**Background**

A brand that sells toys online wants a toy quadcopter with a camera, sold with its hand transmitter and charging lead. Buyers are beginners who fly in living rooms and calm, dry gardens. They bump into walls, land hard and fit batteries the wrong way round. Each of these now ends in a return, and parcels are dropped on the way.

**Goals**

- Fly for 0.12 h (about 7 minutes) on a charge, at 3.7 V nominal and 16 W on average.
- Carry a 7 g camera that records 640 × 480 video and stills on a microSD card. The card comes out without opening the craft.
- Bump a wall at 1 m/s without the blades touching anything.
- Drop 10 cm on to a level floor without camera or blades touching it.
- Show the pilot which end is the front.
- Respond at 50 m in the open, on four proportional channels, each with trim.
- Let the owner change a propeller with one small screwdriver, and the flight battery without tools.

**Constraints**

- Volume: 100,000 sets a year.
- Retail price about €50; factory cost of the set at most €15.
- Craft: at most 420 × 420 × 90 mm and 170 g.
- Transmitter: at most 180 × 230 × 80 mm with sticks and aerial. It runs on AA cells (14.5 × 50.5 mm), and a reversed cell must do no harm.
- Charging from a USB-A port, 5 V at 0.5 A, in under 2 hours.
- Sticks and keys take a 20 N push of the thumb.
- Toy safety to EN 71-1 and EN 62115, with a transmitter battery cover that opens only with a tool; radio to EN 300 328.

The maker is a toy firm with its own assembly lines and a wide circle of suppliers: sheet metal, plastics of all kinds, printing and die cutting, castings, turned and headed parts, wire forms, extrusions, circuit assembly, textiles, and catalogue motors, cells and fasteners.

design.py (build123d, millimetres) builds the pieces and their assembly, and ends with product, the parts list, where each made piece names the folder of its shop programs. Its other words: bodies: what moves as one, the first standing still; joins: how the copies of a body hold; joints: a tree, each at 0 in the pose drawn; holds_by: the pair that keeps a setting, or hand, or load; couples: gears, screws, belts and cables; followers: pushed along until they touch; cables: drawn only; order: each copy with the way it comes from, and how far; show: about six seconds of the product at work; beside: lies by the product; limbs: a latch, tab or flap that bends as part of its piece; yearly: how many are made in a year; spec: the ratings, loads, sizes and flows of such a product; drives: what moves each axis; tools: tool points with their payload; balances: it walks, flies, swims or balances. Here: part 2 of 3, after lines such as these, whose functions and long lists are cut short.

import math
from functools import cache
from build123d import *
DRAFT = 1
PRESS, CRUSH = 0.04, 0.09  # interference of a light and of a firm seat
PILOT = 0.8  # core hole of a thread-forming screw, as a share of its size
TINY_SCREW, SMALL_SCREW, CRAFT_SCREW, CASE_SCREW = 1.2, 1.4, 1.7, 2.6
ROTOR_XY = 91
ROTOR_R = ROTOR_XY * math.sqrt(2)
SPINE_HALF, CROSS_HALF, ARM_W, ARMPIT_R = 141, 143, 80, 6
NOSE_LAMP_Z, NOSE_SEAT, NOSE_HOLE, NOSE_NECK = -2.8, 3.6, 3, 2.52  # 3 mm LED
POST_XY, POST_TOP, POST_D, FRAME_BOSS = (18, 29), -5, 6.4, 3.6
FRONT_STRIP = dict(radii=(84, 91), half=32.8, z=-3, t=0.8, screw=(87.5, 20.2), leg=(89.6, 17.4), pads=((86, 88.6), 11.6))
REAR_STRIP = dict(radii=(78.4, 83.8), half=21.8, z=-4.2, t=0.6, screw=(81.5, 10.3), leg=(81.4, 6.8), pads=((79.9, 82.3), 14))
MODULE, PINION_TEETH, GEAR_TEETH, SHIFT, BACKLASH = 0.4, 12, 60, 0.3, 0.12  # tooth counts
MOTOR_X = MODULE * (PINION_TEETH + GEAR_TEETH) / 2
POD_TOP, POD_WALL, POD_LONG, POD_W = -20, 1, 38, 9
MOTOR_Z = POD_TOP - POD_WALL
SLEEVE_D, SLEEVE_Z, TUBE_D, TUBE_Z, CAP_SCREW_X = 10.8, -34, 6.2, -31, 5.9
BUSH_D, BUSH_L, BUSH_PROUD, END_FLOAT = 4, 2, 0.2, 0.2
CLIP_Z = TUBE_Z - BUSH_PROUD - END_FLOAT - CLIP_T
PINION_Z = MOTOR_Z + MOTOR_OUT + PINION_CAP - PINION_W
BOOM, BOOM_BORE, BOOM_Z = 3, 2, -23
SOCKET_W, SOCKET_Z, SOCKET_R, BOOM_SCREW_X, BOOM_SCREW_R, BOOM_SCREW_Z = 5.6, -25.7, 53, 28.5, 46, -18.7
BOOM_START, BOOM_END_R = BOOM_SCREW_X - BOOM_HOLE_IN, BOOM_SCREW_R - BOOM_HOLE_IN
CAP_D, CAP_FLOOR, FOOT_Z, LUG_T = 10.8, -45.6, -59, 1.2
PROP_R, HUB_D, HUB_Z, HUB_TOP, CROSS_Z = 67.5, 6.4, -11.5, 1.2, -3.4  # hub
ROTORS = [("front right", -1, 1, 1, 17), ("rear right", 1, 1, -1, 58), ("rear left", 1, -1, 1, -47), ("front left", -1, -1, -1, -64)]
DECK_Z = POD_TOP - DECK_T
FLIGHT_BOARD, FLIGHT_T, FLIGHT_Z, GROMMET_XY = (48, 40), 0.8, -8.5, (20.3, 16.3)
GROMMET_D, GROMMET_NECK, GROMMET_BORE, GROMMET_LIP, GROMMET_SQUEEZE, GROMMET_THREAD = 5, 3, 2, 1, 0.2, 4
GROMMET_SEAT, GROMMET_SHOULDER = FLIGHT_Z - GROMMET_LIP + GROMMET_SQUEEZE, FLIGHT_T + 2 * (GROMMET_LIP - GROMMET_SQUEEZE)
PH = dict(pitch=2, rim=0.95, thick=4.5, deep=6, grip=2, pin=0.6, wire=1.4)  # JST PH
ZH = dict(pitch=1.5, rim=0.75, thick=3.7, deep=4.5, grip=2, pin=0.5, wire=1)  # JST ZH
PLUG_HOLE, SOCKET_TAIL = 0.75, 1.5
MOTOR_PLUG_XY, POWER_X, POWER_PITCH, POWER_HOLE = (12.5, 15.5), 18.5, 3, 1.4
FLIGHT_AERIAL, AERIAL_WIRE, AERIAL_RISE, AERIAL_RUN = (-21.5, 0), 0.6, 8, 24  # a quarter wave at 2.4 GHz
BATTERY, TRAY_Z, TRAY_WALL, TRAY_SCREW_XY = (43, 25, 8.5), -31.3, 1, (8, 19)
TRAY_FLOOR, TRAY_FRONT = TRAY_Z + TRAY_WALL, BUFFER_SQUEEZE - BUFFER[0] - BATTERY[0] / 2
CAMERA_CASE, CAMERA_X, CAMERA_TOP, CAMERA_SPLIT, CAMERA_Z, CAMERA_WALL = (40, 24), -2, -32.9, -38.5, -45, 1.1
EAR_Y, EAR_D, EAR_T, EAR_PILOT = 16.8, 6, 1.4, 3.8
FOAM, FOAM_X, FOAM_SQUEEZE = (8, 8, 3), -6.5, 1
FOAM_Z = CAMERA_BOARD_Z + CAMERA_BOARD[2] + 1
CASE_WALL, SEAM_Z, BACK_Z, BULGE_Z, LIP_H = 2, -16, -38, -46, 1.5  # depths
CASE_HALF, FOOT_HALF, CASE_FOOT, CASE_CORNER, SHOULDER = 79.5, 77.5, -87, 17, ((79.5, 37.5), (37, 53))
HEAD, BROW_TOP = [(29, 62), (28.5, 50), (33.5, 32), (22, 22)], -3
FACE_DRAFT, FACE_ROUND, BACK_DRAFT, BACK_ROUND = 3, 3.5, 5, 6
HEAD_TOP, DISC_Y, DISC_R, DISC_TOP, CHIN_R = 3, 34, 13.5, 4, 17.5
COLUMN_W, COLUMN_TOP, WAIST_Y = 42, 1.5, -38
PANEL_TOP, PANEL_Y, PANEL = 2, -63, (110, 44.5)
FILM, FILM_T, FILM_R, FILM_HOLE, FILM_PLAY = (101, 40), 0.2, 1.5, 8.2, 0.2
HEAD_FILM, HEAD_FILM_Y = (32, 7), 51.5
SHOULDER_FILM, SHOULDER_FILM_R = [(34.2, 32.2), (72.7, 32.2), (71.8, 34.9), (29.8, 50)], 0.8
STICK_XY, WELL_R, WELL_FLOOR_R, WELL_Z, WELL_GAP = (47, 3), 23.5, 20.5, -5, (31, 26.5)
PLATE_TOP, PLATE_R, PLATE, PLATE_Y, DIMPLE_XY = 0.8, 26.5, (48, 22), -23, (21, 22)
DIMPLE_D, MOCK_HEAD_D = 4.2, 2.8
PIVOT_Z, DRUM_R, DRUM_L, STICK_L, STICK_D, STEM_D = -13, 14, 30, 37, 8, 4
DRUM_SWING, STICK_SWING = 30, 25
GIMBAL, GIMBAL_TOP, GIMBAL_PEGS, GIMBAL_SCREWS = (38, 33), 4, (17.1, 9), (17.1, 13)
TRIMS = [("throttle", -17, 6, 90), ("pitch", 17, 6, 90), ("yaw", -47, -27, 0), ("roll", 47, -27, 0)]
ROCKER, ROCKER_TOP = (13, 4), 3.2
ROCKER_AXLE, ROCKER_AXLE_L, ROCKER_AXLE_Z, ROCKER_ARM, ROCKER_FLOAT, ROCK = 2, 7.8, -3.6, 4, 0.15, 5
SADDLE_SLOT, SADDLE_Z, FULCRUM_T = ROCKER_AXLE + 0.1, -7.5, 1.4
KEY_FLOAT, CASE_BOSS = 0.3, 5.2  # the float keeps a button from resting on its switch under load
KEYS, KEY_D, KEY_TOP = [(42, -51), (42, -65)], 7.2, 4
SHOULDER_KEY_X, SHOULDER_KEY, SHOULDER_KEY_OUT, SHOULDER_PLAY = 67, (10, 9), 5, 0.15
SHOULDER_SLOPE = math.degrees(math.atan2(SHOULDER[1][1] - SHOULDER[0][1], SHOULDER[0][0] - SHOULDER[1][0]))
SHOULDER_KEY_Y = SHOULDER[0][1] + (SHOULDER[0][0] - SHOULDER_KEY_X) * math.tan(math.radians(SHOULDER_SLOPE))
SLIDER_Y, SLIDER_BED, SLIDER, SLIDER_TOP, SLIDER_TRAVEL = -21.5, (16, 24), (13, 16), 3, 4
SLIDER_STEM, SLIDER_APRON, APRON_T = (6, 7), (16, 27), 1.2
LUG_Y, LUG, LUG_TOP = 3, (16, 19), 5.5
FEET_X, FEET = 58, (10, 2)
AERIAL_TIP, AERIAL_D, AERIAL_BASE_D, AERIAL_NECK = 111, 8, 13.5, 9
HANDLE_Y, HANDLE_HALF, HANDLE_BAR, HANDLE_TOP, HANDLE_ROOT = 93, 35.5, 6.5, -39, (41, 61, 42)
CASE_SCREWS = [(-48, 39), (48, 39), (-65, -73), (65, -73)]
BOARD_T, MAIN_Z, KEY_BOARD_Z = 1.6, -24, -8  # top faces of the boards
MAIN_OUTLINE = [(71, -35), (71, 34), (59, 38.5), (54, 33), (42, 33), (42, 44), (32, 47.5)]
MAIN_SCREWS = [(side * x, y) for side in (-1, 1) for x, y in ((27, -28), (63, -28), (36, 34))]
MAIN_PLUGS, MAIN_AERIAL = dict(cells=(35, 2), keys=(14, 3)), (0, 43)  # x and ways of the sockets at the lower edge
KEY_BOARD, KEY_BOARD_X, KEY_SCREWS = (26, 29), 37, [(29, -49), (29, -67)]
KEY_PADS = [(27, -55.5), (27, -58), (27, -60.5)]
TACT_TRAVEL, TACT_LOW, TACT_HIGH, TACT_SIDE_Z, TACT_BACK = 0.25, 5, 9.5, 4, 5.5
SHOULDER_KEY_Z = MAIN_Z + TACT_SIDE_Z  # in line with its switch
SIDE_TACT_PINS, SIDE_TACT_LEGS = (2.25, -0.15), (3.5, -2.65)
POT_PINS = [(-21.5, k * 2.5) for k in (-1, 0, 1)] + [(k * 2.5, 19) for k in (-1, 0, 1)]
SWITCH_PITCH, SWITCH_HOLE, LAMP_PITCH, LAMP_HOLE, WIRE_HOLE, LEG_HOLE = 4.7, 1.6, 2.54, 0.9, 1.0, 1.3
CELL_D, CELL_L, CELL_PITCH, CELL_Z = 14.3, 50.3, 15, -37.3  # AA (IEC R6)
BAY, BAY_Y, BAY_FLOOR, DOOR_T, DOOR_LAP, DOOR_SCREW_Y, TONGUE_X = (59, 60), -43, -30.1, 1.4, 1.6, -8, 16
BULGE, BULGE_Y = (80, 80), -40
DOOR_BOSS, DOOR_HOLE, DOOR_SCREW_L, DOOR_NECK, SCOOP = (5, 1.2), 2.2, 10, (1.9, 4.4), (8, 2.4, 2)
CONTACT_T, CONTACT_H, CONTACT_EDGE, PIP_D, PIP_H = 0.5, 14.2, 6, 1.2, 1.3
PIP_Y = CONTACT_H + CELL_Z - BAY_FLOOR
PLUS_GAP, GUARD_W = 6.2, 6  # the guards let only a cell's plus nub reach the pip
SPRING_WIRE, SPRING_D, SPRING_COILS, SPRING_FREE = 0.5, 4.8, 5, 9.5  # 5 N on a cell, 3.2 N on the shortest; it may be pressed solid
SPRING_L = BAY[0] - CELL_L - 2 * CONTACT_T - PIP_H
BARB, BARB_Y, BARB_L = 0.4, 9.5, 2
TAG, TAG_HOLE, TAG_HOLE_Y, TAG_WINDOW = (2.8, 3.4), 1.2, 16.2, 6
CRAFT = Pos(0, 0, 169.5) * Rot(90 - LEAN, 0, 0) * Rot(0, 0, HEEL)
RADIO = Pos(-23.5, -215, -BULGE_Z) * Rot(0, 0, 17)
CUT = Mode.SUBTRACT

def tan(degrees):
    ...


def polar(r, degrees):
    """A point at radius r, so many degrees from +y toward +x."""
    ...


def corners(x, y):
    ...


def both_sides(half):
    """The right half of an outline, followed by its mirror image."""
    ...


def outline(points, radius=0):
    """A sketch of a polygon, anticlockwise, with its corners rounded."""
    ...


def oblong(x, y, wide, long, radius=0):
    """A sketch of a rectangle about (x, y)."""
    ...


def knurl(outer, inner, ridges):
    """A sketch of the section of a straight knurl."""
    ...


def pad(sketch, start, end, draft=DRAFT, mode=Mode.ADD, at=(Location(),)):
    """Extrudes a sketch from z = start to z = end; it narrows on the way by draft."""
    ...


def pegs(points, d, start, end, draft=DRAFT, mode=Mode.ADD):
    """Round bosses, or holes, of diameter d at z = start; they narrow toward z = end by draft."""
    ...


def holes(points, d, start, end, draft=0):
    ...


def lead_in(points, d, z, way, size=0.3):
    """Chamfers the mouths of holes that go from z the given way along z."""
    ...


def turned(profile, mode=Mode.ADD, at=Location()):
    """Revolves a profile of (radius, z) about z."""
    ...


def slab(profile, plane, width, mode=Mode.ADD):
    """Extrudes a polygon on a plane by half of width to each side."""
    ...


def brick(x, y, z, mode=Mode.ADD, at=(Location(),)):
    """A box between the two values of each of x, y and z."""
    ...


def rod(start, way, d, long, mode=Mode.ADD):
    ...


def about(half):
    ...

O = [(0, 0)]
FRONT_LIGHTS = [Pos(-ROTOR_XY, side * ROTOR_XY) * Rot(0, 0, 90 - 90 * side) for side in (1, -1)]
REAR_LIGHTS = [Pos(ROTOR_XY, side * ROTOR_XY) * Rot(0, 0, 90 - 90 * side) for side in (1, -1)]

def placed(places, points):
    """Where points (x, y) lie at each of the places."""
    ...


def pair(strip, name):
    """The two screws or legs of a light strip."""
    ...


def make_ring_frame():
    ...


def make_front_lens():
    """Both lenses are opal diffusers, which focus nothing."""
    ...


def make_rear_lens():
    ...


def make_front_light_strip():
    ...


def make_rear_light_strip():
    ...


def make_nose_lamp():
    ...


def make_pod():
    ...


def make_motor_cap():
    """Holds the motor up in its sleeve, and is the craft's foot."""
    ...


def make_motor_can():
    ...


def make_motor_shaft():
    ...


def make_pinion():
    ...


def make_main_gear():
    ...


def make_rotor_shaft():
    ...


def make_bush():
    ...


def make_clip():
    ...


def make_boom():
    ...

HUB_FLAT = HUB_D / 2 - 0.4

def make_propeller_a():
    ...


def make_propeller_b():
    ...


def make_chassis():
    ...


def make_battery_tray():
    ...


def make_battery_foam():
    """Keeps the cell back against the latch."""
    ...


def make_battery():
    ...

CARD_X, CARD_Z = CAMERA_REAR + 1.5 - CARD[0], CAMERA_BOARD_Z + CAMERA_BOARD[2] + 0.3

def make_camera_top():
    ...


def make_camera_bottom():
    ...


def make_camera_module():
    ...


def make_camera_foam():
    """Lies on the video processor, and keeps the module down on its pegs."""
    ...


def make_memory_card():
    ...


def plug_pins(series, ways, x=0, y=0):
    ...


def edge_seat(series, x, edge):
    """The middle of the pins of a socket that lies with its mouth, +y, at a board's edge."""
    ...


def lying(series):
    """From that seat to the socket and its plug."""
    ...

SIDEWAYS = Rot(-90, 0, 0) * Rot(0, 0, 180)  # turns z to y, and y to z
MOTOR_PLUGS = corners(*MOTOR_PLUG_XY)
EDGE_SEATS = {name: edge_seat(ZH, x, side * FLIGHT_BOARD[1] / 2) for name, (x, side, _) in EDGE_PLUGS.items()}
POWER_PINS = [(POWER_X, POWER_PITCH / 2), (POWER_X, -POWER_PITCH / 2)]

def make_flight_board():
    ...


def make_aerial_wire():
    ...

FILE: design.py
def make_grommet():
    r, neck, bore = GROMMET_D / 2, GROMMET_NECK / 2, GROMMET_BORE / 2
    with BuildPart() as grommet:
        turned([(bore, -GROMMET_LIP), (r, -GROMMET_LIP), (r, 0), (neck, 0), (neck, FLIGHT_T), (r, FLIGHT_T), (r, FLIGHT_T + GROMMET_LIP), (bore, FLIGHT_T + GROMMET_LIP)])
    return grommet.part


def make_shoulder_screw():
    """Its shoulder bears on z = 0, and sets the grommet's squeeze."""
    d, head, top = SMALL_SCREW, GROMMET_D / 2 - 0.4, GROMMET_SHOULDER
    with BuildPart() as screw:
        turned([(0, -GROMMET_THREAD), (0.09 * d, -GROMMET_THREAD), (d / 2, 0.8 * d - GROMMET_THREAD), (d / 2, 0), (GROMMET_BORE / 2, 0), (GROMMET_BORE / 2, top), (head, top), (head, top + 0.5), (1, top + 0.9), (0, top + 0.9)])
        brick(about(0.7), about(0.14), (top + 0.2, top + 0.9), CUT, [Rot(0, 0, 0), Rot(0, 0, 90)])
    return screw.part


def plug_nose(series, ways, mode, tight=0.0):
    """What a plug puts into its socket, with its key."""
    half = series["thick"] / 2
    brick(about(ways * series["pitch"] / 2 + series["rim"] - 0.55), about(half - 0.65 + tight / 2), (1.5, series["deep"]), mode)
    brick(about(0.5), (half - 0.65, half), (2.5, series["deep"]), mode)


def make_socket(series, ways, side_entry=False):
    """Its mouth points to +z. A side-entry socket lies on the board with its face -y."""
    wide, half = ways * series["pitch"] / 2 + series["rim"], series["thick"] / 2
    with BuildPart() as socket:
        brick(about(wide), about(half), (-SOCKET_TAIL if side_entry else 0, series["deep"]))
        plug_nose(series, ways, CUT)
        for x, _ in plug_pins(series, ways):
            start, way = ((x, -half, -SOCKET_TAIL / 2), (0, -1, 0)) if side_entry else ((x, 0, 0), (0, 0, -1))
            rod(start, way, series["pin"], 3)
    return socket.part


def make_plug(series, ways):
    top = series["deep"] + series["grip"]
    with BuildPart() as plug:
        plug_nose(series, ways, Mode.ADD, PRESS)
        brick(about(ways * series["pitch"] / 2 + series["rim"] - 0.05), about(series["thick"] / 2 - 0.05), (series["deep"], top))
        holes(plug_pins(series, ways), series["wire"], top, top - 1)
    return plug.part


def make_power_socket():
    with BuildPart() as socket:
        brick((-1.5, 6.5), about(3.6), (0, 4.4))
        brick((2, 6.5), about(2.8), (0.7, 3.7), CUT)
        brick((2, 6.5), about(0.5), (3.7, 4.4), CUT)
        pegs([(0, y) for _, y in POWER_PINS], 1.2, 0, -2.5, 0)
    return socket.part


def make_power_plug():
    with BuildPart() as plug:
        brick((2, 6.5), about(2.8 + PRESS / 2), (0.7, 3.7))
        brick((3, 6.5), about(0.5), (3.7, 4.4))
        brick((6.5, 12), about(3.6), (0, 4.4))
    return plug.part


def make_charger():
    """Charger in the grip of a USB-A plug, which points to +x."""
    with BuildPart() as charger:
        pad(outline([(0, -3), (6, -4), (10, -8), (42, -8), (42, 8), (10, 8), (6, 4), (0, 3)], 1.5), -4, 4, 0)
        chamfer(charger.faces().filter_by(Axis.Z).edges(), 1)
    return charger.part


def make_charger_shell():
    with BuildPart() as shell:
        brick((42, 54), about(6), about(2.25))
        brick((45, 54), about(5.7), (0, 1.95), CUT)
        for y in (-2.8, 2.8):
            brick((46.7, 49), (y - 1.1, y + 1.1), (1, 3), CUT)
    return shell.part


def make_charger_socket():
    with BuildPart() as socket:
        brick((-2, 9), about(3.6), about(2.2))
        brick((4.5, 9), about(2.8), about(1.5), CUT)
        brick((4.5, 9), about(0.5), (1.5, 2.2), CUT)
    return socket.part


def make_screw(d, long):
    """Thread-forming pan head screw; the head bears on z = 0."""
    head, high = 0.95 * d, 0.83 * d
    with BuildPart() as screw:
        turned([(0, -long), (0.09 * d, -long), (d / 2, 0.8 * d - long), (d / 2, 0), (head, 0), (head, 0.55 * high), (0.68 * head, high), (0, high)])
        brick(about(0.5 * d), about(0.1 * d), (0.45 * high, high), CUT, [Rot(0, 0, 0), Rot(0, 0, 90)])
    return screw.part


# ======================================================================== transmitter: shells
STICKS = [(-STICK_XY[0], STICK_XY[1]), STICK_XY]
TRIM_PLACES = [Pos(x, y) * Rot(0, 0, turn) for _, x, y, turn in TRIMS]
SHOULDER_PLACES = [Pos(side * SHOULDER_KEY_X, SHOULDER_KEY_Y, SHOULDER_KEY_Z) * Rot(0, 0, -side * SHOULDER_SLOPE) for side in (-1, 1)]  # +y points out of the wall
HEAD_Y = HEAD[0][1]
CELL_YS = [BAY_Y + (k - 1.5) * CELL_PITCH for k in range(4)]
CELLS = list(zip((-1, 1, -1, 1), CELL_YS))  # the side of each cell's plus end, and its y


def inset_by(sketch, inset):
    if not inset:
        return sketch
    with BuildSketch() as smaller:
        add(sketch)
        offset(amount=-inset)
    return smaller.sketch


def case_plan(with_head):
    top = [SHOULDER[1], (HEAD[0][0] + 2, HEAD_Y)] if with_head else [SHOULDER[1]]
    with BuildSketch() as plan:
        Polygon(*both_sides([(FOOT_HALF, CASE_FOOT), SHOULDER[0], *top]), align=None)
        fillet(plan.vertices().group_by(Axis.Y)[0], CASE_CORNER)
        fillet([v for v in plan.vertices() if v.Y > 0 and abs(v.X) > CASE_HALF - 1], 7)
        fillet(plan.vertices().group_by(Axis.Y)[-1], 9)
        if with_head:
            fillet([v for v in plan.vertices() if abs(v.Y - SHOULDER[1][1]) < 1e-6], 2)
    return plan.sketch


def head_plan():
    with BuildSketch() as plan:
        Polygon(*both_sides(HEAD[::-1]), align=None)
        with Locations((0, DISC_Y)):
            Circle(CHIN_R)
        fillet(plan.vertices(), 5)
    return plan.sketch


def dish(plan, end, draft, edge, inset):
    """Half of the case from the seam to z = end, less inset all round."""
    way = 1 if end > SEAM_Z else -1
    with BuildPart() as half:
        pad(inset_by(plan, inset), SEAM_Z, end - way * inset, draft)
        fillet(half.faces().sort_by(Axis.Z)[-1 if way > 0 else 0].edges(), edge - inset)
    return half.part


@cache
def front_body(inset):
    with BuildPart() as body:
        add(dish(case_plan(True), BROW_TOP - 1, FACE_DRAFT, inset + 0.5, inset))
        add(dish(case_plan(False), 0, FACE_DRAFT, FACE_ROUND, inset))
        pad(inset_by(head_plan(), inset + 1), -9, HEAD_TOP - inset, FACE_DRAFT)
        loft([oblong(0, PANEL_Y, PANEL[0] + more - 2 * inset, PANEL[1] + more / 12 - 2 * inset, 3).moved(Pos(0, 0, z)) for more, z in ((22, -7), (0, PANEL_TOP - inset))], ruled=True)
        pegs(STICKS, 2 * (WELL_R + inset + 2 * (WELL_R - WELL_FLOOR_R) / -WELL_Z), 2, WELL_Z - inset, math.degrees(math.atan((WELL_R - WELL_FLOOR_R) / -WELL_Z)), CUT)
    return body.part


def seam_band(outer, inner):
    """A sketch of the strip of the seam between two insets."""
    with BuildSketch() as band:
        add(inset_by(case_plan(True), outer))
        add(inset_by(case_plan(True), inner), mode=CUT)
    return band.sketch


def stick_plate(x, y):
    with BuildSketch() as plate:
        add(outline([(x - PLATE[0] / 2, PLATE_Y - PLATE[1] / 2), (x + PLATE[0] / 2, PLATE_Y - PLATE[1] / 2), (x + PLATE[0] / 2, y + PLATE_R), (x - PLATE[0] / 2, y + PLATE_R)], 2))
        with Locations((x, y)):
            Circle(PLATE_R - 0.3)
            Circle(WELL_R + 0.4, mode=CUT)
    return plate.sketch


def slot_sketch(long, wide):
    with BuildSketch() as slot:
        SlotOverall(long, wide)
    return slot.sketch


def seam_openings(mode=CUT):
    """Seats that lie partly in each shell: the aerial's and the shoulder buttons'."""
    rod((0, HEAD_Y - 6, SEAM_Z), (0, 1, 0), AERIAL_NECK + 0.1, 8, mode)
    for place in SHOULDER_PLACES:
        wide, high = SHOULDER_KEY[0] / 2 + SHOULDER_PLAY, SHOULDER_KEY[1] / 2 + SHOULDER_PLAY
        seam = SEAM_Z - SHOULDER_KEY_Z
        slab(both_sides([(wide, -high), (wide + 0.12, seam), (wide, high)]), Plane(place * Plane.XZ.location), 8, mode)


def lug(inset):
    with BuildPart() as diamond:
        loft([outline([(x - inset, LUG_Y), (0, LUG_Y + y - inset), (inset - x, LUG_Y), (0, LUG_Y - y + inset)], 0.8).moved(Pos(0, 0, z))
              for x, y, z in ((LUG[0] / 2 + 1, LUG[1] / 2 + 1, COLUMN_TOP - 0.5 - 1.6 * inset), (LUG[0] / 2 - 1, LUG[1] / 4, LUG_TOP - inset))], ruled=True)
    return diamond.part


@cache
def front_room():
    """The inside of the front shell."""
    with BuildPart() as room:
        add(front_body(CASE_WALL))
        pad(inset_by(case_plan(True), CASE_WALL / 2 - 0.05), SEAM_Z - 1, SEAM_Z + LIP_H + 0.1, 0)  # rebate for the lip
        add(lug(CASE_WALL))
        pad(oblong(0, -11, COLUMN_W - 16, 48, 2), -CASE_WALL - 0.5, -CASE_WALL + 0.6, 0)
        for side in (-1, 1):
            pad(oblong(side * FEET_X, CASE_FOOT + CASE_WALL, FEET[0] - 2 * CASE_WALL, 2 * CASE_WALL - 0.2, 0.8), SEAM_Z, -7, 2)
    return room.part


@cache
def make_front_shell():
    with BuildPart() as room:  # with its bosses
        add(front_room())
        for points, z in ((MAIN_SCREWS, MAIN_Z), (KEY_SCREWS, KEY_BOARD_Z), (CASE_SCREWS, SEAM_Z)):
            pegs(points, CASE_BOSS, z, HEAD_TOP, -0.6, CUT)
        pegs([(x + u, y + v) for x, y in STICKS for u, v in corners(*GIMBAL_PEGS)], 2, PIVOT_Z + GIMBAL_TOP - 2, WELL_Z, -DRAFT, CUT)  # they enter the gimbals' frames
        for side in (-1, 1):  # saddles of the trim rockers
            pad(oblong(0, side * (ROCKER[1] / 2 + 1.75), 5.4, 2.5), 0, SADDLE_Z, 0.6, CUT, TRIM_PLACES)
    with BuildPart() as shell:
        add(front_body(0))
        for x, y in STICKS:
            pad(stick_plate(x, y), -0.5, PLATE_TOP, 0)
        pad(oblong(0, (WAIST_Y + 1 + HEAD[-1][1] + 2) / 2, COLUMN_W, HEAD[-1][1] + 1 - WAIST_Y, 2), -0.5, COLUMN_TOP, 0)
        pegs([(0, DISC_Y)], 2 * DISC_R, HEAD_TOP - 0.1, DISC_TOP, 45)
        add(lug(0))
        for side in (-1, 1):
            pad(oblong(side * FEET_X, CASE_FOOT, FEET[0], 2 * FEET[1], 1.5), SEAM_Z, -5, 2)
        add(room.part, mode=CUT)
        pegs(MAIN_SCREWS, CASE_BOSS, MAIN_Z, SEAM_Z, -0.6)
        # seams, beds and dimples of the face
        brick(about(CASE_HALF), (WAIST_Y - 0.9, WAIST_Y + 0.1), (-0.5, 0.01), CUT)
        for side in (-1, 1):
            pad(outline([(side * x, y) for x, y in ((59.5, -42), (70, -48), (70, -74), (65, -80), (59.5, -80))], 1), 0.1, -0.5, 0, CUT)
            pad(inset_by(shoulder_film(side), -FILM_PLAY), 0.1, -FILM_T, 0, CUT)
        pad(oblong(0, PANEL_Y, FILM[0] + 2 * FILM_PLAY, FILM[1] + 2 * FILM_PLAY, FILM_R), PANEL_TOP, PANEL_TOP - FILM_T, 0, CUT)
        pad(oblong(0, HEAD_FILM_Y, *(size + 2 * FILM_PLAY for size in HEAD_FILM), SHOULDER_FILM_R), HEAD_TOP, HEAD_TOP - FILM_T, 0, CUT)
        dimples = [(x + u, y + v) for x, y in STICKS for u, v in corners(*DIMPLE_XY)]
        holes(dimples, DIMPLE_D, PLATE_TOP, 0, 15)
        pegs(dimples, MOCK_HEAD_D, 0, PLATE_TOP - 0.1, 15)  # mock screw heads with hexagon sockets
        pad(outline([polar(0.8, 60 * k) for k in range(6)]), PLATE_TOP, 0.1, 5, CUT, [Pos(spot) for spot in dimples])
        pad(oblong(0, SLIDER_Y, *SLIDER_BED, 2), COLUMN_TOP, COLUMN_TOP - 1, 0, CUT)
        # openings
        for x, y in STICKS:
            pad(oblong(x, y, *WELL_GAP, 1), WELL_Z + 0.5, WELL_Z - CASE_WALL - 0.5, 0, CUT)
        pad(slot_sketch(ROCKER[0] + 1.8, ROCKER[1] + 0.7), COLUMN_TOP + 0.1, -CASE_WALL - 0.1, DRAFT, CUT, TRIM_PLACES)
        pad(oblong(0, SLIDER_Y, SLIDER[0] + 0.6, SLIDER[1] + SLIDER_TRAVEL + 1.6, 1.5), COLUMN_TOP, -CASE_WALL - 0.1, 0, CUT)
        holes(KEYS, KEY_D + 0.4, PANEL_TOP, PANEL_TOP - CASE_WALL - 0.1)
        holes([(0, DISC_Y)], 5.3, DISC_TOP, HEAD_TOP - CASE_WALL - 0.1, DRAFT)
        for place in TRIM_PLACES:
            add(saddle_notch().moved(place), mode=CUT)
        seam_openings()
        for points, z in ((MAIN_SCREWS, MAIN_Z), (KEY_SCREWS, KEY_BOARD_Z), (CASE_SCREWS, SEAM_Z)):
            holes(points, PILOT * CASE_SCREW + 0.06, z, -CASE_WALL if z < KEY_BOARD_Z else 0, 0.6)
    return shell.part


def saddle_notch():
    """Takes a rocker's axle, and under it the head of its fulcrum."""
    half = ROCKER_AXLE_L / 2 + 0.1
    with BuildPart() as notch:
        rod((0, -half, ROCKER_AXLE_Z), (0, 1, 0), SADDLE_SLOT, 2 * half)
        brick(about(SADDLE_SLOT / 2), about(half), (SADDLE_Z, ROCKER_AXLE_Z))
    return notch.part


@cache
def rear_body(inset):
    with BuildPart() as body:
        add(dish(case_plan(True), BACK_Z, BACK_DRAFT, BACK_ROUND, inset))
        pad(oblong(0, BULGE_Y, BULGE[0] - 2 * inset, BULGE[1] - 2 * inset, 6 - inset), BACK_Z + 3, BULGE_Z + inset, 8)
    return body.part


def handle_plan():
    inner, outer, root = HANDLE_ROOT
    return outline(both_sides([(HANDLE_HALF - 3.5, HANDLE_Y - HANDLE_BAR), (inner, root), (outer, root), (HANDLE_HALF, HANDLE_Y)]))


HANDLE_BEND = (SHOULDER[1][1] + 1, HANDLE_Y - HANDLE_BAR - 1)


def handle_side(rise):
    """The handle's top seen from the side, or with a rise below zero the lines under it."""
    return [(HANDLE_ROOT[2] - 5, SEAM_Z + rise), (HANDLE_BEND[0], SEAM_Z + rise), (HANDLE_BEND[1], HANDLE_TOP + rise), (HANDLE_Y + 5, HANDLE_TOP + rise)]


def handle():
    """A channel, open at the back, that sweeps from the shoulders down to the level of the battery door."""
    start, end = HANDLE_ROOT[2] - 5, HANDLE_Y + 5
    with BuildPart() as grip:
        pad(handle_plan(), SEAM_Z, BULGE_Z, 0.6)
        slab([*handle_side(0), (end, BULGE_Z), (HANDLE_BEND[1] - 4, BULGE_Z), (start, SEAM_Z - 7)], Plane.YZ, 4 * CASE_HALF, Mode.INTERSECT)
        with BuildPart(mode=CUT):
            pad(inset_by(handle_plan(), CASE_WALL - 0.2), BULGE_Z - 1, SEAM_Z, 0.6)
            slab([*handle_side(-CASE_WALL), (end, BULGE_Z - 1), (start, BULGE_Z - 1)], Plane.YZ, 4 * CASE_HALF, Mode.INTERSECT)
    return grip.part


def door_plan(play):
    (wide, long), top = BAY, BAY_Y + BAY[1] / 2 + DOOR_LAP
    with BuildSketch() as plan:
        add(outline(both_sides([(wide / 2 + DOOR_LAP + play, BAY_Y - long / 2 - play), (wide / 2 + DOOR_LAP + play, top + play), (6 + play, top + play), (5 + play, DOOR_SCREW_Y + 3.8 + play)]), 0.6))
    return plan.sketch


def scoop_plan():
    """Lets a nail under the door's edge at the screw."""
    return oblong(0, DOOR_SCREW_Y + 4.3, *SCOOP[:2], 0.8)


BAY_MOUTH = BULGE_Z + DOOR_T
CONTACT_RIBS = [(-1, y) for y in (CELL_YS[0] - 7.5, BAY_Y, CELL_YS[3] + 7.5)] + [(1, y) for y in (CELL_YS[0] - 7.5, BAY_Y - CELL_PITCH, BAY_Y + CELL_PITCH, CELL_YS[3] + 7.5)]


def bay_room(grow=0.0):
    with BuildPart() as room:
        pad(oblong(0, BAY_Y, BAY[0] + 2 * grow, BAY[1] + 2 * grow), BAY_FLOOR + grow, BULGE_Z, -0.6)
    return room.part


def tongue_slots():
    """Slots in the bay's lower wall, for the door's tongues."""
    with BuildPart() as slots:
        for side in (-1, 1):
            pad(oblong(side * TONGUE_X, BAY_Y - BAY[1] / 2 - 1.2, 8.4, 4.4), BAY_FLOOR + 2, BULGE_Z + CASE_WALL, 0.6)
    return slots.part


def tag_windows():
    """They leave the solder tags standing free inside the case."""
    with BuildPart() as windows:
        for y in (CELL_YS[0], CELL_YS[-1]):
            pad(oblong(BAY[0] / 2 + 0.5, y, TAG_WINDOW, TAG_WINDOW), BAY_FLOOR + 2, BAY_FLOOR)
    return windows.part


def cell_mark():
    """The outline of a cell with its plus end toward +x; the signs stand out of it."""
    with BuildSketch() as mark:
        Rectangle(34, 8)
        with Locations((18, 0)):
            Rectangle(3, 3.5)
        with Locations((-12, 0), (12, 0)):
            Rectangle(1.2, 5, mode=CUT)
        with Locations((12, 0)):
            Rectangle(5, 1.2, mode=CUT)
    return mark.sketch


@cache
def make_rear_shell():
    """The back, with its battery bay."""
    end, screw, boss_top = BAY[0] / 2, [(0, DOOR_SCREW_Y)], BULGE_Z + DOOR_SCREW_L + 1
    with BuildPart() as room:
        add(rear_body(CASE_WALL))
        pad(oblong(0, BAY_Y, BAY[0] + 4.4, BAY[1] + 4.4, 1), BAY_FLOOR + 1.8, BULGE_Z, -DRAFT, CUT)
        pegs(screw, 5.4, boss_top, BULGE_Z, -DRAFT, CUT)
        pegs(screw, DOOR_BOSS[0] + 3, BAY_MOUTH + DOOR_BOSS[1] + 1.6, BULGE_Z, -DRAFT, CUT)
        pad(oblong(0, DOOR_SCREW_Y - 2, 1.4, 3), BAY_MOUTH + 7, BULGE_Z, -DRAFT, CUT)
        pad(oblong(0, DOOR_SCREW_Y, 14, 12), BAY_MOUTH + 1.6, BULGE_Z, 0, CUT)  # floor under the door's tab and the scoop
        pegs(CASE_SCREWS, 8.6, SEAM_Z, BACK_Z, -DRAFT, CUT)
    with BuildPart() as bay:
        add(bay_room())
        for side, y in CONTACT_RIBS:  # T-ribs, behind which the contacts slide in
            pad(oblong(side * (end - 1.85), y, 1.2, 5.4), BAY_FLOOR, BAY_MOUTH + 2, 0.6, CUT)
            pad(oblong(side * (end - 0.3), y, 2.6, 2.6), BAY_FLOOR, BAY_MOUTH + 2, 0.6, CUT)
        for plus, y in CELLS:
            for side in (-1, 1):  # guards, which stop the flat end of a reversed cell short of the pip
                pad(oblong(plus * (end - 1.85), y + side * (PLUS_GAP + GUARD_W) / 2, 1.2, GUARD_W), BAY_FLOOR, BAY_MOUTH + 2, 0.6, CUT)
            pad(cell_mark(), BAY_FLOOR, BAY_FLOOR + 0.3, 0, at=[Pos(0, y) * Rot(0, 0, 90 - 90 * plus)])
        for k in (-1, 0, 1):  # cradles between the cells
            slab([(BAY_Y + k * CELL_PITCH + y, BAY_FLOOR + z) for y, z in ((-2.3, 0), (2.3, 0), (0.5, -3.4), (-0.5, -3.4))], Plane.YZ, 36, CUT)
    with BuildPart() as shell:
        add(rear_body(0))
        add(handle())
        add(room.part, mode=CUT)
        pad(seam_band(CASE_WALL / 2 + 0.05, CASE_WALL), SEAM_Z, SEAM_Z + LIP_H, 0)
        brick(about(SHOULDER_KEY[0] / 2 + 2), about(4), (SEAM_Z - SHOULDER_KEY_Z, SHOULDER_KEY[1]), CUT, SHOULDER_PLACES)  # the lip stops at the shoulder buttons
        add(bay.part, mode=CUT)
        pad(door_plan(0.1), BULGE_Z, BAY_MOUTH, 0, CUT)
        pad(scoop_plan(), BULGE_Z, BULGE_Z + SCOOP[2], 3, CUT)
        holes(screw, DOOR_BOSS[0] + 0.6, BAY_MOUTH, BAY_MOUTH + DOOR_BOSS[1] + 0.1, 5)
        holes(screw, PILOT * CASE_SCREW, BAY_MOUTH, boss_top)
        add([tongue_slots(), tag_windows()], mode=CUT)
        holes(CASE_SCREWS, 6.2, BACK_Z, SEAM_Z - 2, DRAFT)
        holes(CASE_SCREWS, CASE_SCREW + 0.3, SEAM_Z - 2.5, SEAM_Z)
        seam_openings()
    return shell.part


@cache
def make_battery_door():
    low = BAY_Y - BAY[1] / 2
    with BuildPart() as door:
        pad(door_plan(-0.1), BULGE_Z, BAY_MOUTH, 0)
        for side in (-1, 1):
            tongue = [(low + 2.2, BAY_MOUTH), (low + 1.8, BAY_MOUTH + 2), (low - 1.9, BAY_MOUTH + 2), (low - 1.9, BAY_MOUTH + 1), (low + 0.1, BAY_MOUTH + 0.7), (low + 0.1, BAY_MOUTH)]
            slab(tongue, Plane.YZ.offset(side * TONGUE_X), 7)
        pegs([(0, DOOR_SCREW_Y)], DOOR_BOSS[0], BAY_MOUTH, BAY_MOUTH + DOOR_BOSS[1], 5)
        turned([(0, BULGE_Z), (2.6, BULGE_Z), (DOOR_HOLE / 2, BULGE_Z + 1.5), (DOOR_HOLE / 2, BAY_MOUTH + 2), (0, BAY_MOUTH + 2)], CUT, Pos(0, DOOR_SCREW_Y))
    return door.part


def make_door_screw():
    """Its thread is screwed right through the door's small hole."""
    r, long, neck, run = CASE_SCREW / 2, DOOR_SCREW_L, DOOR_NECK[0] / 2, DOOR_NECK[1]
    with BuildPart() as screw:
        turned([(0, -long), (0.25, -long), (r, 2 - long), (r, -run), (neck, -run), (neck, neck - 2.5), (2.5, 0), (0, 0)])
        brick(about(1.3), about(0.26), (-0.9, 0), CUT, [Rot(0, 0, 0), Rot(0, 0, 90)])
    return screw.part


def contact(pips, tag):
    """A rigid contact plate: x along the bay's end wall, y toward its floor, z toward the cells. A pip meets a plus end, or centres a spring.."""
    edge, spots = max(pips) + CONTACT_EDGE, [(x, PIP_Y) for x in pips]
    with BuildPart() as plate:
        pad(oblong(0, CONTACT_H / 2, 2 * edge, CONTACT_H, 1), 0, CONTACT_T, 0)
        for side in (-1, 1):  # barbs, which bite into the ribs
            pad(outline([(side * (edge + x), BARB_Y + y) for x, y in ((0, 0), (BARB, 0), (0, BARB_L))]), 0, CONTACT_T, 0)
        if tag:
            pad(oblong(0, CONTACT_H + TAG[1] / 2 - 1, TAG[0], TAG[1] + 2, 0.8), 0, CONTACT_T, 0)
            holes([(0, TAG_HOLE_Y)], TAG_HOLE, 0, CONTACT_T)
        pegs(spots, PIP_D + 2 * PIP_H, CONTACT_T, CONTACT_T + PIP_H, 45)
        holes(spots, PIP_D + 2 * PIP_H, 0, PIP_H, 45)
    return plate.part


def make_bridge_contact():
    return contact(about(CELL_PITCH / 2), False)


def make_end_contact():
    return contact([0], True)


def make_cell_spring():
    with BuildPart() as spring:
        pegs(O, SPRING_D, 0, SPRING_L, 0)
        holes(O, SPRING_D - 2 * SPRING_WIRE, 0, SPRING_L)
    return spring.part


def make_cell():
    r = CELL_D / 2
    with BuildPart() as cell:
        turned([(0, 0), (r - 0.4, 0), (r, 0.5), (r, CELL_L - 1.7), (r - 0.4, CELL_L - 1.2), (2.55, CELL_L - 1.2), (2.55, CELL_L), (0, CELL_L)])
    return cell.part


def aerial_bore():
    with BuildPart() as bore:
        turned([(0, -8), (3, -8), (3, 0), (2.2, AERIAL_TIP - HEAD_Y - 4), (1.2, AERIAL_TIP - HEAD_Y - 2), (0, AERIAL_TIP - HEAD_Y - 2)])
    return bore.part


@cache
def make_aerial_sleeve():
    long, base, neck, r = AERIAL_TIP - HEAD_Y, AERIAL_BASE_D / 2, AERIAL_NECK / 2, AERIAL_D / 2
    inside = -CASE_WALL - 0.75
    with BuildPart() as sleeve:
        turned([(0, inside - 1.9), (base - 0.5, inside - 1.6), (base - 0.5, inside - 0.1), (neck, inside), (neck, 0.05), (base, 0.15), (base - 0.2, 15), (r + 0.3, 24), (r - 0.1, long), (0, long)])
        fillet(sleeve.edges().group_by(Axis.Z)[-1], r - 0.6)
        add(aerial_bore(), mode=CUT)
    return sleeve.part


# ======================================================================== transmitter: controls
STICK_FOOT, STICK_RIM = 18, STICK_L - 1


def make_gimbal_frame():
    """Fixed part of the stick unit, about the point where its axes cross."""
    (wide, long), low, rest = GIMBAL, MAIN_Z - PIVOT_Z, tan(DRUM_SWING + 10)
    with BuildPart() as frame:
        brick(about(wide / 2), about(long / 2), (low, GIMBAL_TOP))
        slab([(-DRUM_R - 0.6, 5), (-DRUM_R - 0.6, -11 * rest), (-11, -11 * rest), (-7, -7 * rest), (-6, low + 1.2), (6, low + 1.2), (7, -7 * rest), (11, -11 * rest), (DRUM_R + 0.6, -11 * rest), (DRUM_R + 0.6, 5)], Plane.YZ, DRUM_L + 0.3, CUT)
        rod((-wide / 2, 0, 0), (1, 0, 0), 4.1, wide, CUT)
        for start, way in (((-wide / 2, 0, 0), (-1, 0, 0)), ((0, long / 2, 0), (0, 1, 0))):  # potentiometers
            rod(start, way, 10, 4)
        brick((-wide / 2 - 3.2, -wide / 2), about(3.6), (low, 0))
        brick(about(3.6), (long / 2, long / 2 + 3.2), (low, 0))
        pegs(POT_PINS, 0.8, low, low - 2.8, 0)
        holes(corners(*GIMBAL_SCREWS), PILOT * CRAFT_SCREW, low, low + 6)
        holes(corners(*GIMBAL_PEGS), 2.3, GIMBAL_TOP, GIMBAL_TOP - 3)
        lead_in(corners(*GIMBAL_PEGS), 2.3, GIMBAL_TOP, -1)
    return frame.part


def make_gimbal_drum():
    flare = lambda z: STEM_D / 2 / math.cos(math.radians(STICK_SWING)) + z * tan(STICK_SWING)
    with BuildPart() as drum:
        rod((-DRUM_L / 2, 0, 0), (1, 0, 0), 2 * DRUM_R, DRUM_L)
        slab([(0, 0), (20, -20 * tan(10)), (20, -20), (-20, -20), (-20, -20 * tan(10))], Plane.YZ, DRUM_L, CUT)
        rod((-DRUM_L / 2, 0, 0), (1, 0, 0), 9, DRUM_L)
        rod((0.3 - GIMBAL[0] / 2, 0, 0), (1, 0, 0), 4, GIMBAL[0] - 0.6)  # trunnions
        pad(oblong(0, 0, 24, 9, 3), DRUM_R, DRUM_R - 3, 0, CUT)
        slab(both_sides([(flare(0), -5), (flare(0), 0), (flare(DRUM_R), DRUM_R)]), Plane.XZ, STEM_D + 0.15, CUT)
        rod((0, -STEM_D / 2 - 0.075, 0), (0, 1, 0), 6.2, STEM_D + 0.15, CUT)
        rod((0, -4, 0), (0, 1, 0), 2.1, 8, CUT)
    return drum.part


def make_gimbal_lever():
    with BuildPart() as lever:
        pegs(O, STEM_D, 0, STICK_FOOT + 7, 0)
        pad(knurl(STEM_D, STEM_D - 0.5, 12), STICK_FOOT + 7, STICK_L - 3.2, 0)
        pegs(O, STEM_D - 0.5, STICK_L - 3.2, STICK_L - 2.6, 20)
        rod((0, -STEM_D / 2 - 0.03, 0), (0, 1, 0), 6, STEM_D + 0.06)  # hub and pin
        rod((0, -3.9, 0), (0, 1, 0), 2, 7.8)
    return lever.part


@cache
def make_stick_cap():
    with BuildPart() as cap:
        turned([(0, STICK_FOOT), (3.1, STICK_FOOT), (3.3, STICK_RIM - 10), (STICK_D / 2 - 0.15, STICK_RIM - 8), (STICK_D / 2, STICK_RIM), (0, STICK_RIM)])
        pegs([polar(STICK_D / 2 - 1.1, 45 * k) for k in range(8)] + O, 1.8, STICK_RIM, STICK_L, 25)  # grip for the thumb
        holes(O, STEM_D - CRUSH, STICK_FOOT + 8, STICK_L - 2.6)
        holes(O, STEM_D + 0.3, STICK_FOOT, STICK_FOOT + 8, DRAFT)
    return cap.part


@cache
def make_trim_rocker():
    long, wide = ROCKER
    with BuildPart() as rocker:
        pad(slot_sketch(long, wide), ROCKER_AXLE_Z, ROCKER_TOP)
        rod((0, -wide, ROCKER_TOP + 17), (0, 1, 0), 35.6, 2 * wide, CUT)  # hollow for the finger
        # axle and stems
        pad(slot_sketch(long, wide), ROCKER_AXLE_Z, ROCKER_AXLE_Z - 1, 0)
        rod((0, -ROCKER_AXLE_L / 2, ROCKER_AXLE_Z), (0, 1, 0), ROCKER_AXLE, ROCKER_AXLE_L)
        pegs([(-ROCKER_ARM, 0), (ROCKER_ARM, 0)], 2.4, ROCKER_AXLE_Z - 1, MAIN_Z + TACT_HIGH + ROCKER_FLOAT)
    return rocker.part


@cache
def make_trim_fulcrum():
    """Stands on the main board between a rocker's switches, and carries its axle on two prongs: x along the axle, y out of the face.."""
    top, head, blade = ROCKER_AXLE_Z - SADDLE_SLOT / 2, (SADDLE_SLOT + PRESS) / 2, FULCRUM_T / 2
    side = [(top, head - 0.3), (top - 0.5, head), (SADDLE_Z, head), (SADDLE_Z - 3, blade), (MAIN_Z + 1.5, blade), (MAIN_Z, blade - 0.25)]
    with BuildPart() as fulcrum:
        slab([*side, *[(y, -z) for y, z in reversed(side)]], Plane.YZ, ROCKER_AXLE_L)
        brick(about(ROCKER[1] / 2 + 0.4), (top - 1, top), about(head), CUT)
    return fulcrum.part


KEY_FLANGE = PANEL_TOP - CASE_WALL - KEY_FLOAT


@cache
def make_panel_button():
    under = KEY_FLANGE
    with BuildPart() as button:
        pegs(O, KEY_D, under, KEY_TOP)
        fillet(button.edges().group_by(Axis.Z)[-1], 1)
        # flange, hollow and stem
        pegs(O, KEY_D + 2.4, under, under - 1, 0)
        holes(O, KEY_D - 2.2, under - 1, KEY_TOP - 1.4, DRAFT)
        pegs(O, 2, KEY_TOP - 1.4, KEY_BOARD_Z + TACT_LOW)
    return button.part


SHOULDER_FLANGE = -CASE_WALL - 1


@cache
def make_shoulder_button():
    """z points out of the case, from the outside of its wall; y points toward the face."""
    wide, high = SHOULDER_KEY
    with BuildPart() as button:
        pad(oblong(0, 0, wide, high, 1.5), SHOULDER_FLANGE, SHOULDER_KEY_OUT)
        fillet(button.faces().sort_by(Axis.Z)[-1].edges(), 1)
        # flange, hollow and stem
        pad(oblong(0, 0, wide + 3, high + 2, 1), SHOULDER_FLANGE, SHOULDER_FLANGE - 1.2, 0)
        pad(oblong(0, 0, wide - 2.8, high - 2.8, 0.6), SHOULDER_FLANGE - 1.2, SHOULDER_KEY_OUT - 1.5, mode=CUT)
        pad(oblong(0, 0, 1.4, high - 1.5), SHOULDER_KEY_OUT - 1.5, SHOULDER_FLANGE - 1.2, 0.6)
        pegs(O, 2.6, SHOULDER_KEY_OUT - 1.5, -TACT_BACK, 0.6)
    return button.part


SWITCH_BODY, SWITCH_LEVER = (6.9, 12.7, 8), (3, 4, 4)
APRON_Z = -CASE_WALL - KEY_FLOAT

@cache
def make_power_slider():
    tip = MAIN_Z + SWITCH_BODY[2] + SWITCH_LEVER[2]
    with BuildPart() as slider:
        pad(oblong(0, 0, *SLIDER, 1.5), APRON_Z, SLIDER_TOP, 2)
        for k in range(-2, 3):
            slab([(2.6 * k - 0.9, SLIDER_TOP), (2.6 * k + 0.9, SLIDER_TOP), (2.6 * k + 0.3, SLIDER_TOP + 0.7), (2.6 * k - 0.3, SLIDER_TOP + 0.7)], Plane.YZ, SLIDER[0] - 3)
        # the apron keeps it under the face, and the stem takes the switch's lever
        pad(oblong(0, 0, *SLIDER_APRON, 1.5), APRON_Z, APRON_Z - APRON_T, 0)
        pad(oblong(0, 0, SLIDER[0] - 2.8, SLIDER[1] - 2.8, 0.6), APRON_Z - APRON_T, SLIDER_TOP - 1.4, mode=CUT)
        pad(oblong(0, 0, *SLIDER_STEM, 0.6), SLIDER_TOP - 1.4, tip - 2.6, 0.6)
        pad(oblong(0, 0, SWITCH_LEVER[0] + 0.3, SWITCH_LEVER[1] + 0.2), tip - 2.6, tip, 0, CUT)
        pad(oblong(0, 0, SWITCH_LEVER[0] - 0.1, SWITCH_LEVER[1] - 0.8), tip, SLIDER_TOP - 1.4, 0.6, CUT)
    return slider.part


def shoulder_film(side):
    return outline([(side * x, y) for x, y in SHOULDER_FILM], SHOULDER_FILM_R)


def make_panel_film():
    with BuildPart() as film:
        pad(oblong(0, PANEL_Y, *FILM, FILM_R), 0, FILM_T, 0)
        holes(KEYS, FILM_HOLE, 0, FILM_T)
    return film.part


def make_head_film():
    with BuildPart() as film:
        pad(oblong(0, HEAD_FILM_Y, *HEAD_FILM, SHOULDER_FILM_R), 0, FILM_T, 0)
    return film.part


def make_left_film():
    with BuildPart() as film:
        pad(shoulder_film(-1), 0, FILM_T, 0)
    return film.part


def make_right_film():
    with BuildPart() as film:
        pad(shoulder_film(1), 0, FILM_T, 0)
    return film.part


# ======================================================================== transmitter: boards and switches
GIMBAL_PLACES = [Pos(x, y) * Rot(0, 0, 0 if x > 0 else 180) for x, y in STICKS]
GIMBAL_HOLES = placed(GIMBAL_PLACES, corners(*GIMBAL_SCREWS))
MAIN_SEATS = {name: edge_seat(PH, x, MAIN_OUTLINE[0][1]) for name, (x, _) in MAIN_PLUGS.items()}
MAIN_PINS = {name: placed([MAIN_SEATS[name]], plug_pins(PH, ways)) for name, (_, ways) in MAIN_PLUGS.items()}
SWITCH_PINS = [(0, SLIDER_Y + k * SWITCH_PITCH) for k in (-1, 0, 1)]
LAMP_PINS = [(k * LAMP_PITCH / 2, DISC_Y) for k in (-1, 1)]
TRIM_SWITCHES = [place * Pos(side * ROCKER_ARM, 0) * Rot(0, 0, 90) for place in TRIM_PLACES for side in (-1, 1)]
SIDE_SWITCHES = [Pos(0, 0, -SHOULDER_KEY_Z) * place * Pos(0, -TACT_BACK - TACT_LOW) for place in SHOULDER_PLACES]


def make_main_board():
    with BuildPart() as board:
        pad(outline(both_sides(MAIN_OUTLINE), 1), 0, BOARD_T, 0)
        holes(MAIN_SCREWS, CASE_SCREW + 0.2, 0, BOARD_T)
        holes(GIMBAL_HOLES, CRAFT_SCREW + 0.2, 0, BOARD_T)
        holes(placed(GIMBAL_PLACES, POT_PINS) + [MAIN_AERIAL], WIRE_HOLE, 0, BOARD_T)
        holes([pin for pins in MAIN_PINS.values() for pin in pins], PLUG_HOLE, 0, BOARD_T)
        holes(SWITCH_PINS, SWITCH_HOLE, 0, BOARD_T)
        holes(placed(SIDE_SWITCHES, both_sides([SIDE_TACT_PINS])), WIRE_HOLE, 0, BOARD_T)
        holes(placed(SIDE_SWITCHES, both_sides([SIDE_TACT_LEGS])), LEG_HOLE, 0, BOARD_T)
        holes(LAMP_PINS, LAMP_HOLE, 0, BOARD_T)
    return board.part


def make_key_board():
    with BuildPart() as board:
        pad(oblong(KEY_BOARD_X, (KEYS[0][1] + KEYS[1][1]) / 2, *KEY_BOARD, 1), 0, BOARD_T, 0)
        holes(KEY_SCREWS, CASE_SCREW + 0.2, 0, BOARD_T)
        holes(KEY_PADS, WIRE_HOLE, 0, BOARD_T)
    return board.part


def tact_case():
    brick(about(3), about(3), (0, 3.5))
    holes(O, 3.6, 3.5, 2.7 - TACT_TRAVEL)


def make_tact_body():
    with BuildPart() as body:
        tact_case()
        for x, y in corners(3.7, 2.25):
            brick((x - 0.8, x + 0.8), (y - 0.35, y + 0.35), (0, 0.3))
    return body.part


def make_side_tact_body():
    """The same switch on a bracket that stands it on its side; its pins and legs pass through the board at y = -TACT_SIDE_Z."""
    (pin_x, pin_z), (leg_x, leg_z), end = SIDE_TACT_PINS, SIDE_TACT_LEGS, -TACT_SIDE_Z - 3.2
    with BuildPart() as body:
        tact_case()
        for side in (-1, 1):
            brick((side * 3, side * (leg_x + 0.15)), (-TACT_SIDE_Z, 2), (leg_z - 0.7, 3))
            brick((side * leg_x - 0.15, side * leg_x + 0.15), (end, -TACT_SIDE_Z), (leg_z - 0.5, leg_z + 0.5))
            brick((side * pin_x - 0.35, side * pin_x + 0.35), (end, 0), (2 * pin_z, 0))
    return body.part


def make_tact_button(high):
    with BuildPart() as button:
        pegs(O, 3.5, 2.7, high, 0)
        chamfer(button.edges().group_by(Axis.Z)[-1], 0.15)
    return button.part


def make_switch_body():
    (wide, long, high), lever = SWITCH_BODY, SWITCH_LEVER
    with BuildPart() as body:
        brick(about(wide / 2), about(long / 2), (0, high))
        brick(about(lever[0] / 2 + 0.1), about((lever[1] + SLIDER_TRAVEL) / 2), (high - 1, high), CUT)
        for _, y in SWITCH_PINS:
            brick(about(0.2), (y - SLIDER_Y - 0.6, y - SLIDER_Y + 0.6), (-3.2, 0))
    return body.part


def make_switch_lever():
    wide, long, high = SWITCH_LEVER
    with BuildPart() as lever:
        brick(about(wide / 2), about(long / 2), (SWITCH_BODY[2] - 0.95, SWITCH_BODY[2] + high))
    return lever.part


def make_power_lamp():
    """5 mm LED on its spacer; z = 0 is the board."""
    tip = DISC_TOP + 1.8 - MAIN_Z
    with BuildPart() as lamp:
        turned([(0, 0), (2.4, 0), (2.4, tip - 8.6), (2.9, tip - 8.6), (2.9, tip - 7.6), (2.5, tip - 7.6), (2.5, tip - 2.5), (0, tip - 2.5)])
        with Locations((0, 0, tip - 2.5)):
            Sphere(2.5)
        pegs([(x, 0) for x, _ in LAMP_PINS], 0.6, 0, -3, 0)
    return lamp.part


# ======================================================================== places
DRIVES = [CRAFT * Pos(sx * ROTOR_XY, sy * ROTOR_XY) * Rot(0, 0, math.degrees(math.atan2(-sy, -sx))) for _, sx, sy, _, _ in ROTORS]
HUBS = [CRAFT * Pos(sx * ROTOR_XY, sy * ROTOR_XY) * Rot(0, 0, angle) for _, sx, sy, _, angle in ROTORS]
FLIP = Rot(180, 0, 0)
BOARD_TOP = FLIGHT_Z + FLIGHT_T
FLIGHT_ENTRIES = {name: Pos(0, 0, BOARD_TOP) * seat * lying(ZH) for name, seat in EDGE_SEATS.items()}
MAIN_ENTRIES = {name: Pos(0, 0, MAIN_Z) * seat * lying(PH) for name, seat in MAIN_SEATS.items()}
CHARGER = CRAFT * Pos(-48, -46, -14.5) * Rot(0, 0, -62)
CHARGE_SOCKET = (14, 56, -14)
PIVOTS = [RADIO * Pos(x, y, PIVOT_Z) for x, y in STICKS]
DRUMS = [PIVOTS[0] * Rot(-DRUM_SWING, 0, 0), PIVOTS[1]]
SHOULDER_KEYS = [RADIO * place * SIDEWAYS for place in SHOULDER_PLACES]
SIDE_TACTS = [place * Pos(0, 0, -TACT_BACK - TACT_LOW) for place in SHOULDER_KEYS]
TRIM_TACTS = [RADIO * Pos(0, 0, MAIN_Z) * place for place in TRIM_SWITCHES]
KEY_TACTS = [RADIO * Pos(x, y, KEY_BOARD_Z) for x, y in KEYS]
SLIDER_OFF = RADIO * Pos(0, SLIDER_Y - SLIDER_TRAVEL / 2)


def contact_place(side, y):
    return RADIO * Plane((side * BAY[0] / 2, y, BAY_FLOOR - CONTACT_H), x_dir=(0, -side, 0), z_dir=(-side, 0, 0)).location


def under(points, z):
    """Screws that are driven upward, with their heads at z."""
    return [Pos(x, y, z) * FLIP for x, y in points]


if __name__ == "__main__":
    pod, cap, can, armature, pinion, gear = make_pod(), make_motor_cap(), make_motor_can(), make_motor_shaft(), make_pinion(), make_main_gear()
    shaft, bush, clip, boom, grommet = make_rotor_shaft(), make_bush(), make_clip(), make_boom(), make_grommet()
    front_strip, rear_strip, shoulder_screw = make_front_light_strip(), make_rear_light_strip(), make_shoulder_screw()
    socket2, plug2 = make_socket(PH, 2), make_plug(PH, 2)
    hub_screw, boom_screw, small_screw, cap_screw = make_screw(TINY_SCREW, 5.5), make_screw(TINY_SCREW, 7), make_screw(SMALL_SCREW, 4), make_screw(SMALL_SCREW, 5)
    tray_screw, frame_screw, camera_screw, case_screw = make_screw(CRAFT_SCREW, 5), make_screw(CRAFT_SCREW, 7), make_screw(CRAFT_SCREW, 13), make_screw(CASE_SCREW, 8)
    gimbal, drum, lever = make_gimbal_frame(), make_gimbal_drum(), make_gimbal_lever()
    tact, side_tact, low_button, high_button = make_tact_body(), make_side_tact_body(), make_tact_button(TACT_LOW), make_tact_button(TACT_HIGH)
    bridge, terminal, spring, cell = make_bridge_contact(), make_end_contact(), make_cell_spring(), make_cell()
    assembly = Compound(children=[
        CRAFT * make_chassis(),  # Chassis-1
        CRAFT * make_ring_frame(),  # Ring frame-1
        *[CRAFT * place * make_front_lens() for place in FRONT_LIGHTS],  # Front lens
        *[CRAFT * place * make_rear_lens() for place in REAR_LIGHTS],  # Rear lens
        *[CRAFT * place * Pos(0, 0, FRONT_STRIP["z"] - FRONT_STRIP["t"]) * front_strip for place in FRONT_LIGHTS],  # Front light strip
        *[CRAFT * place * Pos(0, 0, REAR_STRIP["z"] - REAR_STRIP["t"]) * rear_strip for place in REAR_LIGHTS],  # Rear light strip
        *[CRAFT * place * small_screw for place in under(placed(FRONT_LIGHTS, pair(FRONT_STRIP, "screw")), FRONT_STRIP["z"] - FRONT_STRIP["t"])],  # Front strip screw
        *[CRAFT * place * small_screw for place in under(placed(REAR_LIGHTS, pair(REAR_STRIP, "screw")), REAR_STRIP["z"] - REAR_STRIP["t"])],  # Rear strip screw
        CRAFT * Pos(1 - SPINE_HALF - NOSE_SEAT, 0, NOSE_LAMP_Z) * Rot(0, -90, 0) * Rot(0, 0, 90) * make_nose_lamp(),  # Nose lamp-1
        *[CRAFT * place * frame_screw for place in under(corners(*POST_XY), POST_TOP - 1.2)],  # Frame screw
        *[drive * Pos(BOOM_START, 0, BOOM_Z) * boom for drive in DRIVES],  # Boom
        *[drive * pod for drive in DRIVES],  # Pod
        *[drive * Pos(BOOM_SCREW_X, 0, BOOM_SCREW_Z) * boom_screw for drive in DRIVES],  # Boom screw
        *[drive * Pos(ROTOR_R - BOOM_SCREW_R, 0, BOOM_SCREW_Z) * boom_screw for drive in DRIVES],  # Socket screw
        *[drive * Pos(0, 0, POD_TOP + BUSH_PROUD - BUSH_L) * bush for drive in DRIVES],  # Upper bush
        *[drive * Pos(0, 0, TUBE_Z - BUSH_PROUD) * bush for drive in DRIVES],  # Lower bush
        *[drive * Pos(MOTOR_X, 0, MOTOR_Z) * can for drive in DRIVES[::2]],  # Motor can
        *[drive * Pos(MOTOR_X, 0, MOTOR_Z) * armature for drive in DRIVES[::2]],  # Motor shaft
        *[drive * Pos(MOTOR_X, 0, MOTOR_Z) * can for drive in DRIVES[1::2]],  # Reverse motor can
        *[drive * Pos(MOTOR_X, 0, MOTOR_Z) * armature for drive in DRIVES[1::2]],  # Reverse motor shaft
        *[drive * Pos(MOTOR_X, 0, PINION_Z) * Rot(0, 0, 180 / PINION_TEETH) * pinion for drive in DRIVES],  # Pinion
        *[drive * cap for drive in DRIVES],  # Motor cap
        *[drive * Pos(CAP_SCREW_X, 0, SLEEVE_Z - LUG_T) * FLIP * cap_screw for drive in DRIVES],  # Cap screw
        *[drive * gear for drive in DRIVES],  # Main gear
        *[hub * shaft for hub in HUBS],  # Rotor shaft
        *[drive * Pos(0, 0, CLIP_Z) * clip for drive in DRIVES],  # Shaft clip
        HUBS[0] * make_propeller_a(),  # Red propeller A-1
        HUBS[1] * make_propeller_b(),  # Black propeller B-1
        HUBS[2] * make_propeller_a(),  # Black propeller A-1
        HUBS[3] * make_propeller_b(),  # Red propeller B-1
        *[hub * Pos(0, HUB_FLAT, CROSS_Z) * Rot(-90, 0, 0) * hub_screw for hub in HUBS],  # Propeller screw
        CRAFT * Pos(0, 0, FLIGHT_Z) * make_flight_board(),  # Flight board-1
        CRAFT * Pos(*FLIGHT_AERIAL, BOARD_TOP) * make_aerial_wire(),  # Aerial wire-1
        *[CRAFT * Pos(x, y, FLIGHT_Z) * grommet for x, y in corners(*GROMMET_XY)],  # Grommet
        *[CRAFT * Pos(x, y, GROMMET_SEAT) * shoulder_screw for x, y in corners(*GROMMET_XY)],  # Flight board screw
        *[CRAFT * Pos(x, y, BOARD_TOP) * socket2 for x, y in MOTOR_PLUGS],  # Motor socket
        *[CRAFT * Pos(x, y, BOARD_TOP) * plug2 for x, y in MOTOR_PLUGS],  # Motor plug
        CRAFT * FLIGHT_ENTRIES["camera"] * make_socket(ZH, 3, True),  # Three-way socket-1
        CRAFT * FLIGHT_ENTRIES["camera"] * make_plug(ZH, 3),  # Three-way plug-1
        CRAFT * FLIGHT_ENTRIES["starboard"] * make_socket(ZH, 4, True),  # Four-way socket-1
        CRAFT * FLIGHT_ENTRIES["starboard"] * make_plug(ZH, 4),  # Four-way plug-1
        CRAFT * FLIGHT_ENTRIES["port"] * make_socket(ZH, 6, True),  # Six-way socket-1
        CRAFT * FLIGHT_ENTRIES["port"] * make_plug(ZH, 6),  # Six-way plug-1
        CRAFT * Pos(POWER_X, 0, BOARD_TOP) * make_power_socket(),  # Power socket-1
        CRAFT * Pos(POWER_X, 0, BOARD_TOP) * make_power_plug(),  # Power plug-1
        CRAFT * make_battery_tray(),  # Battery tray-1
        *[CRAFT * place * tray_screw for place in under(corners(*TRAY_SCREW_XY), DECK_Z - TRAY_WALL)],  # Tray screw
        CRAFT * Pos(TRAY_FRONT, 0, TRAY_FLOOR + BATTERY[2] / 2) * make_battery_foam(),  # Battery foam-1
        CRAFT * Pos(0, 0, TRAY_FLOOR) * make_battery(),  # Battery-1
        CRAFT * make_camera_top(),  # Camera case top-1
        CRAFT * make_camera_bottom(),  # Camera case bottom-1
        CRAFT * make_camera_module(),  # Camera module-1
        CRAFT * Pos(FOAM_X, 0, FOAM_Z) * make_camera_foam(),  # Camera foam-1
        CRAFT * Pos(CARD_X, 0, CARD_Z) * make_memory_card(),  # Memory card-1
        *[CRAFT * place * camera_screw for place in under([(0, -EAR_Y), (0, EAR_Y)], CAMERA_SPLIT - EAR_T)],  # Camera screw
        CHARGER * make_charger(),  # Charger grip-1
        CHARGER * make_charger_shell(),  # Charger USB shell-1
        CRAFT * Pos(*CHARGE_SOCKET) * Rot(0, 0, 180) * make_charger_socket(),  # Charger socket-1
        RADIO * make_front_shell(),  # Front shell-1
        RADIO * make_rear_shell(),  # Rear shell-1
        *[RADIO * place * case_screw for place in under(CASE_SCREWS, SEAM_Z - 2)],  # Case screw
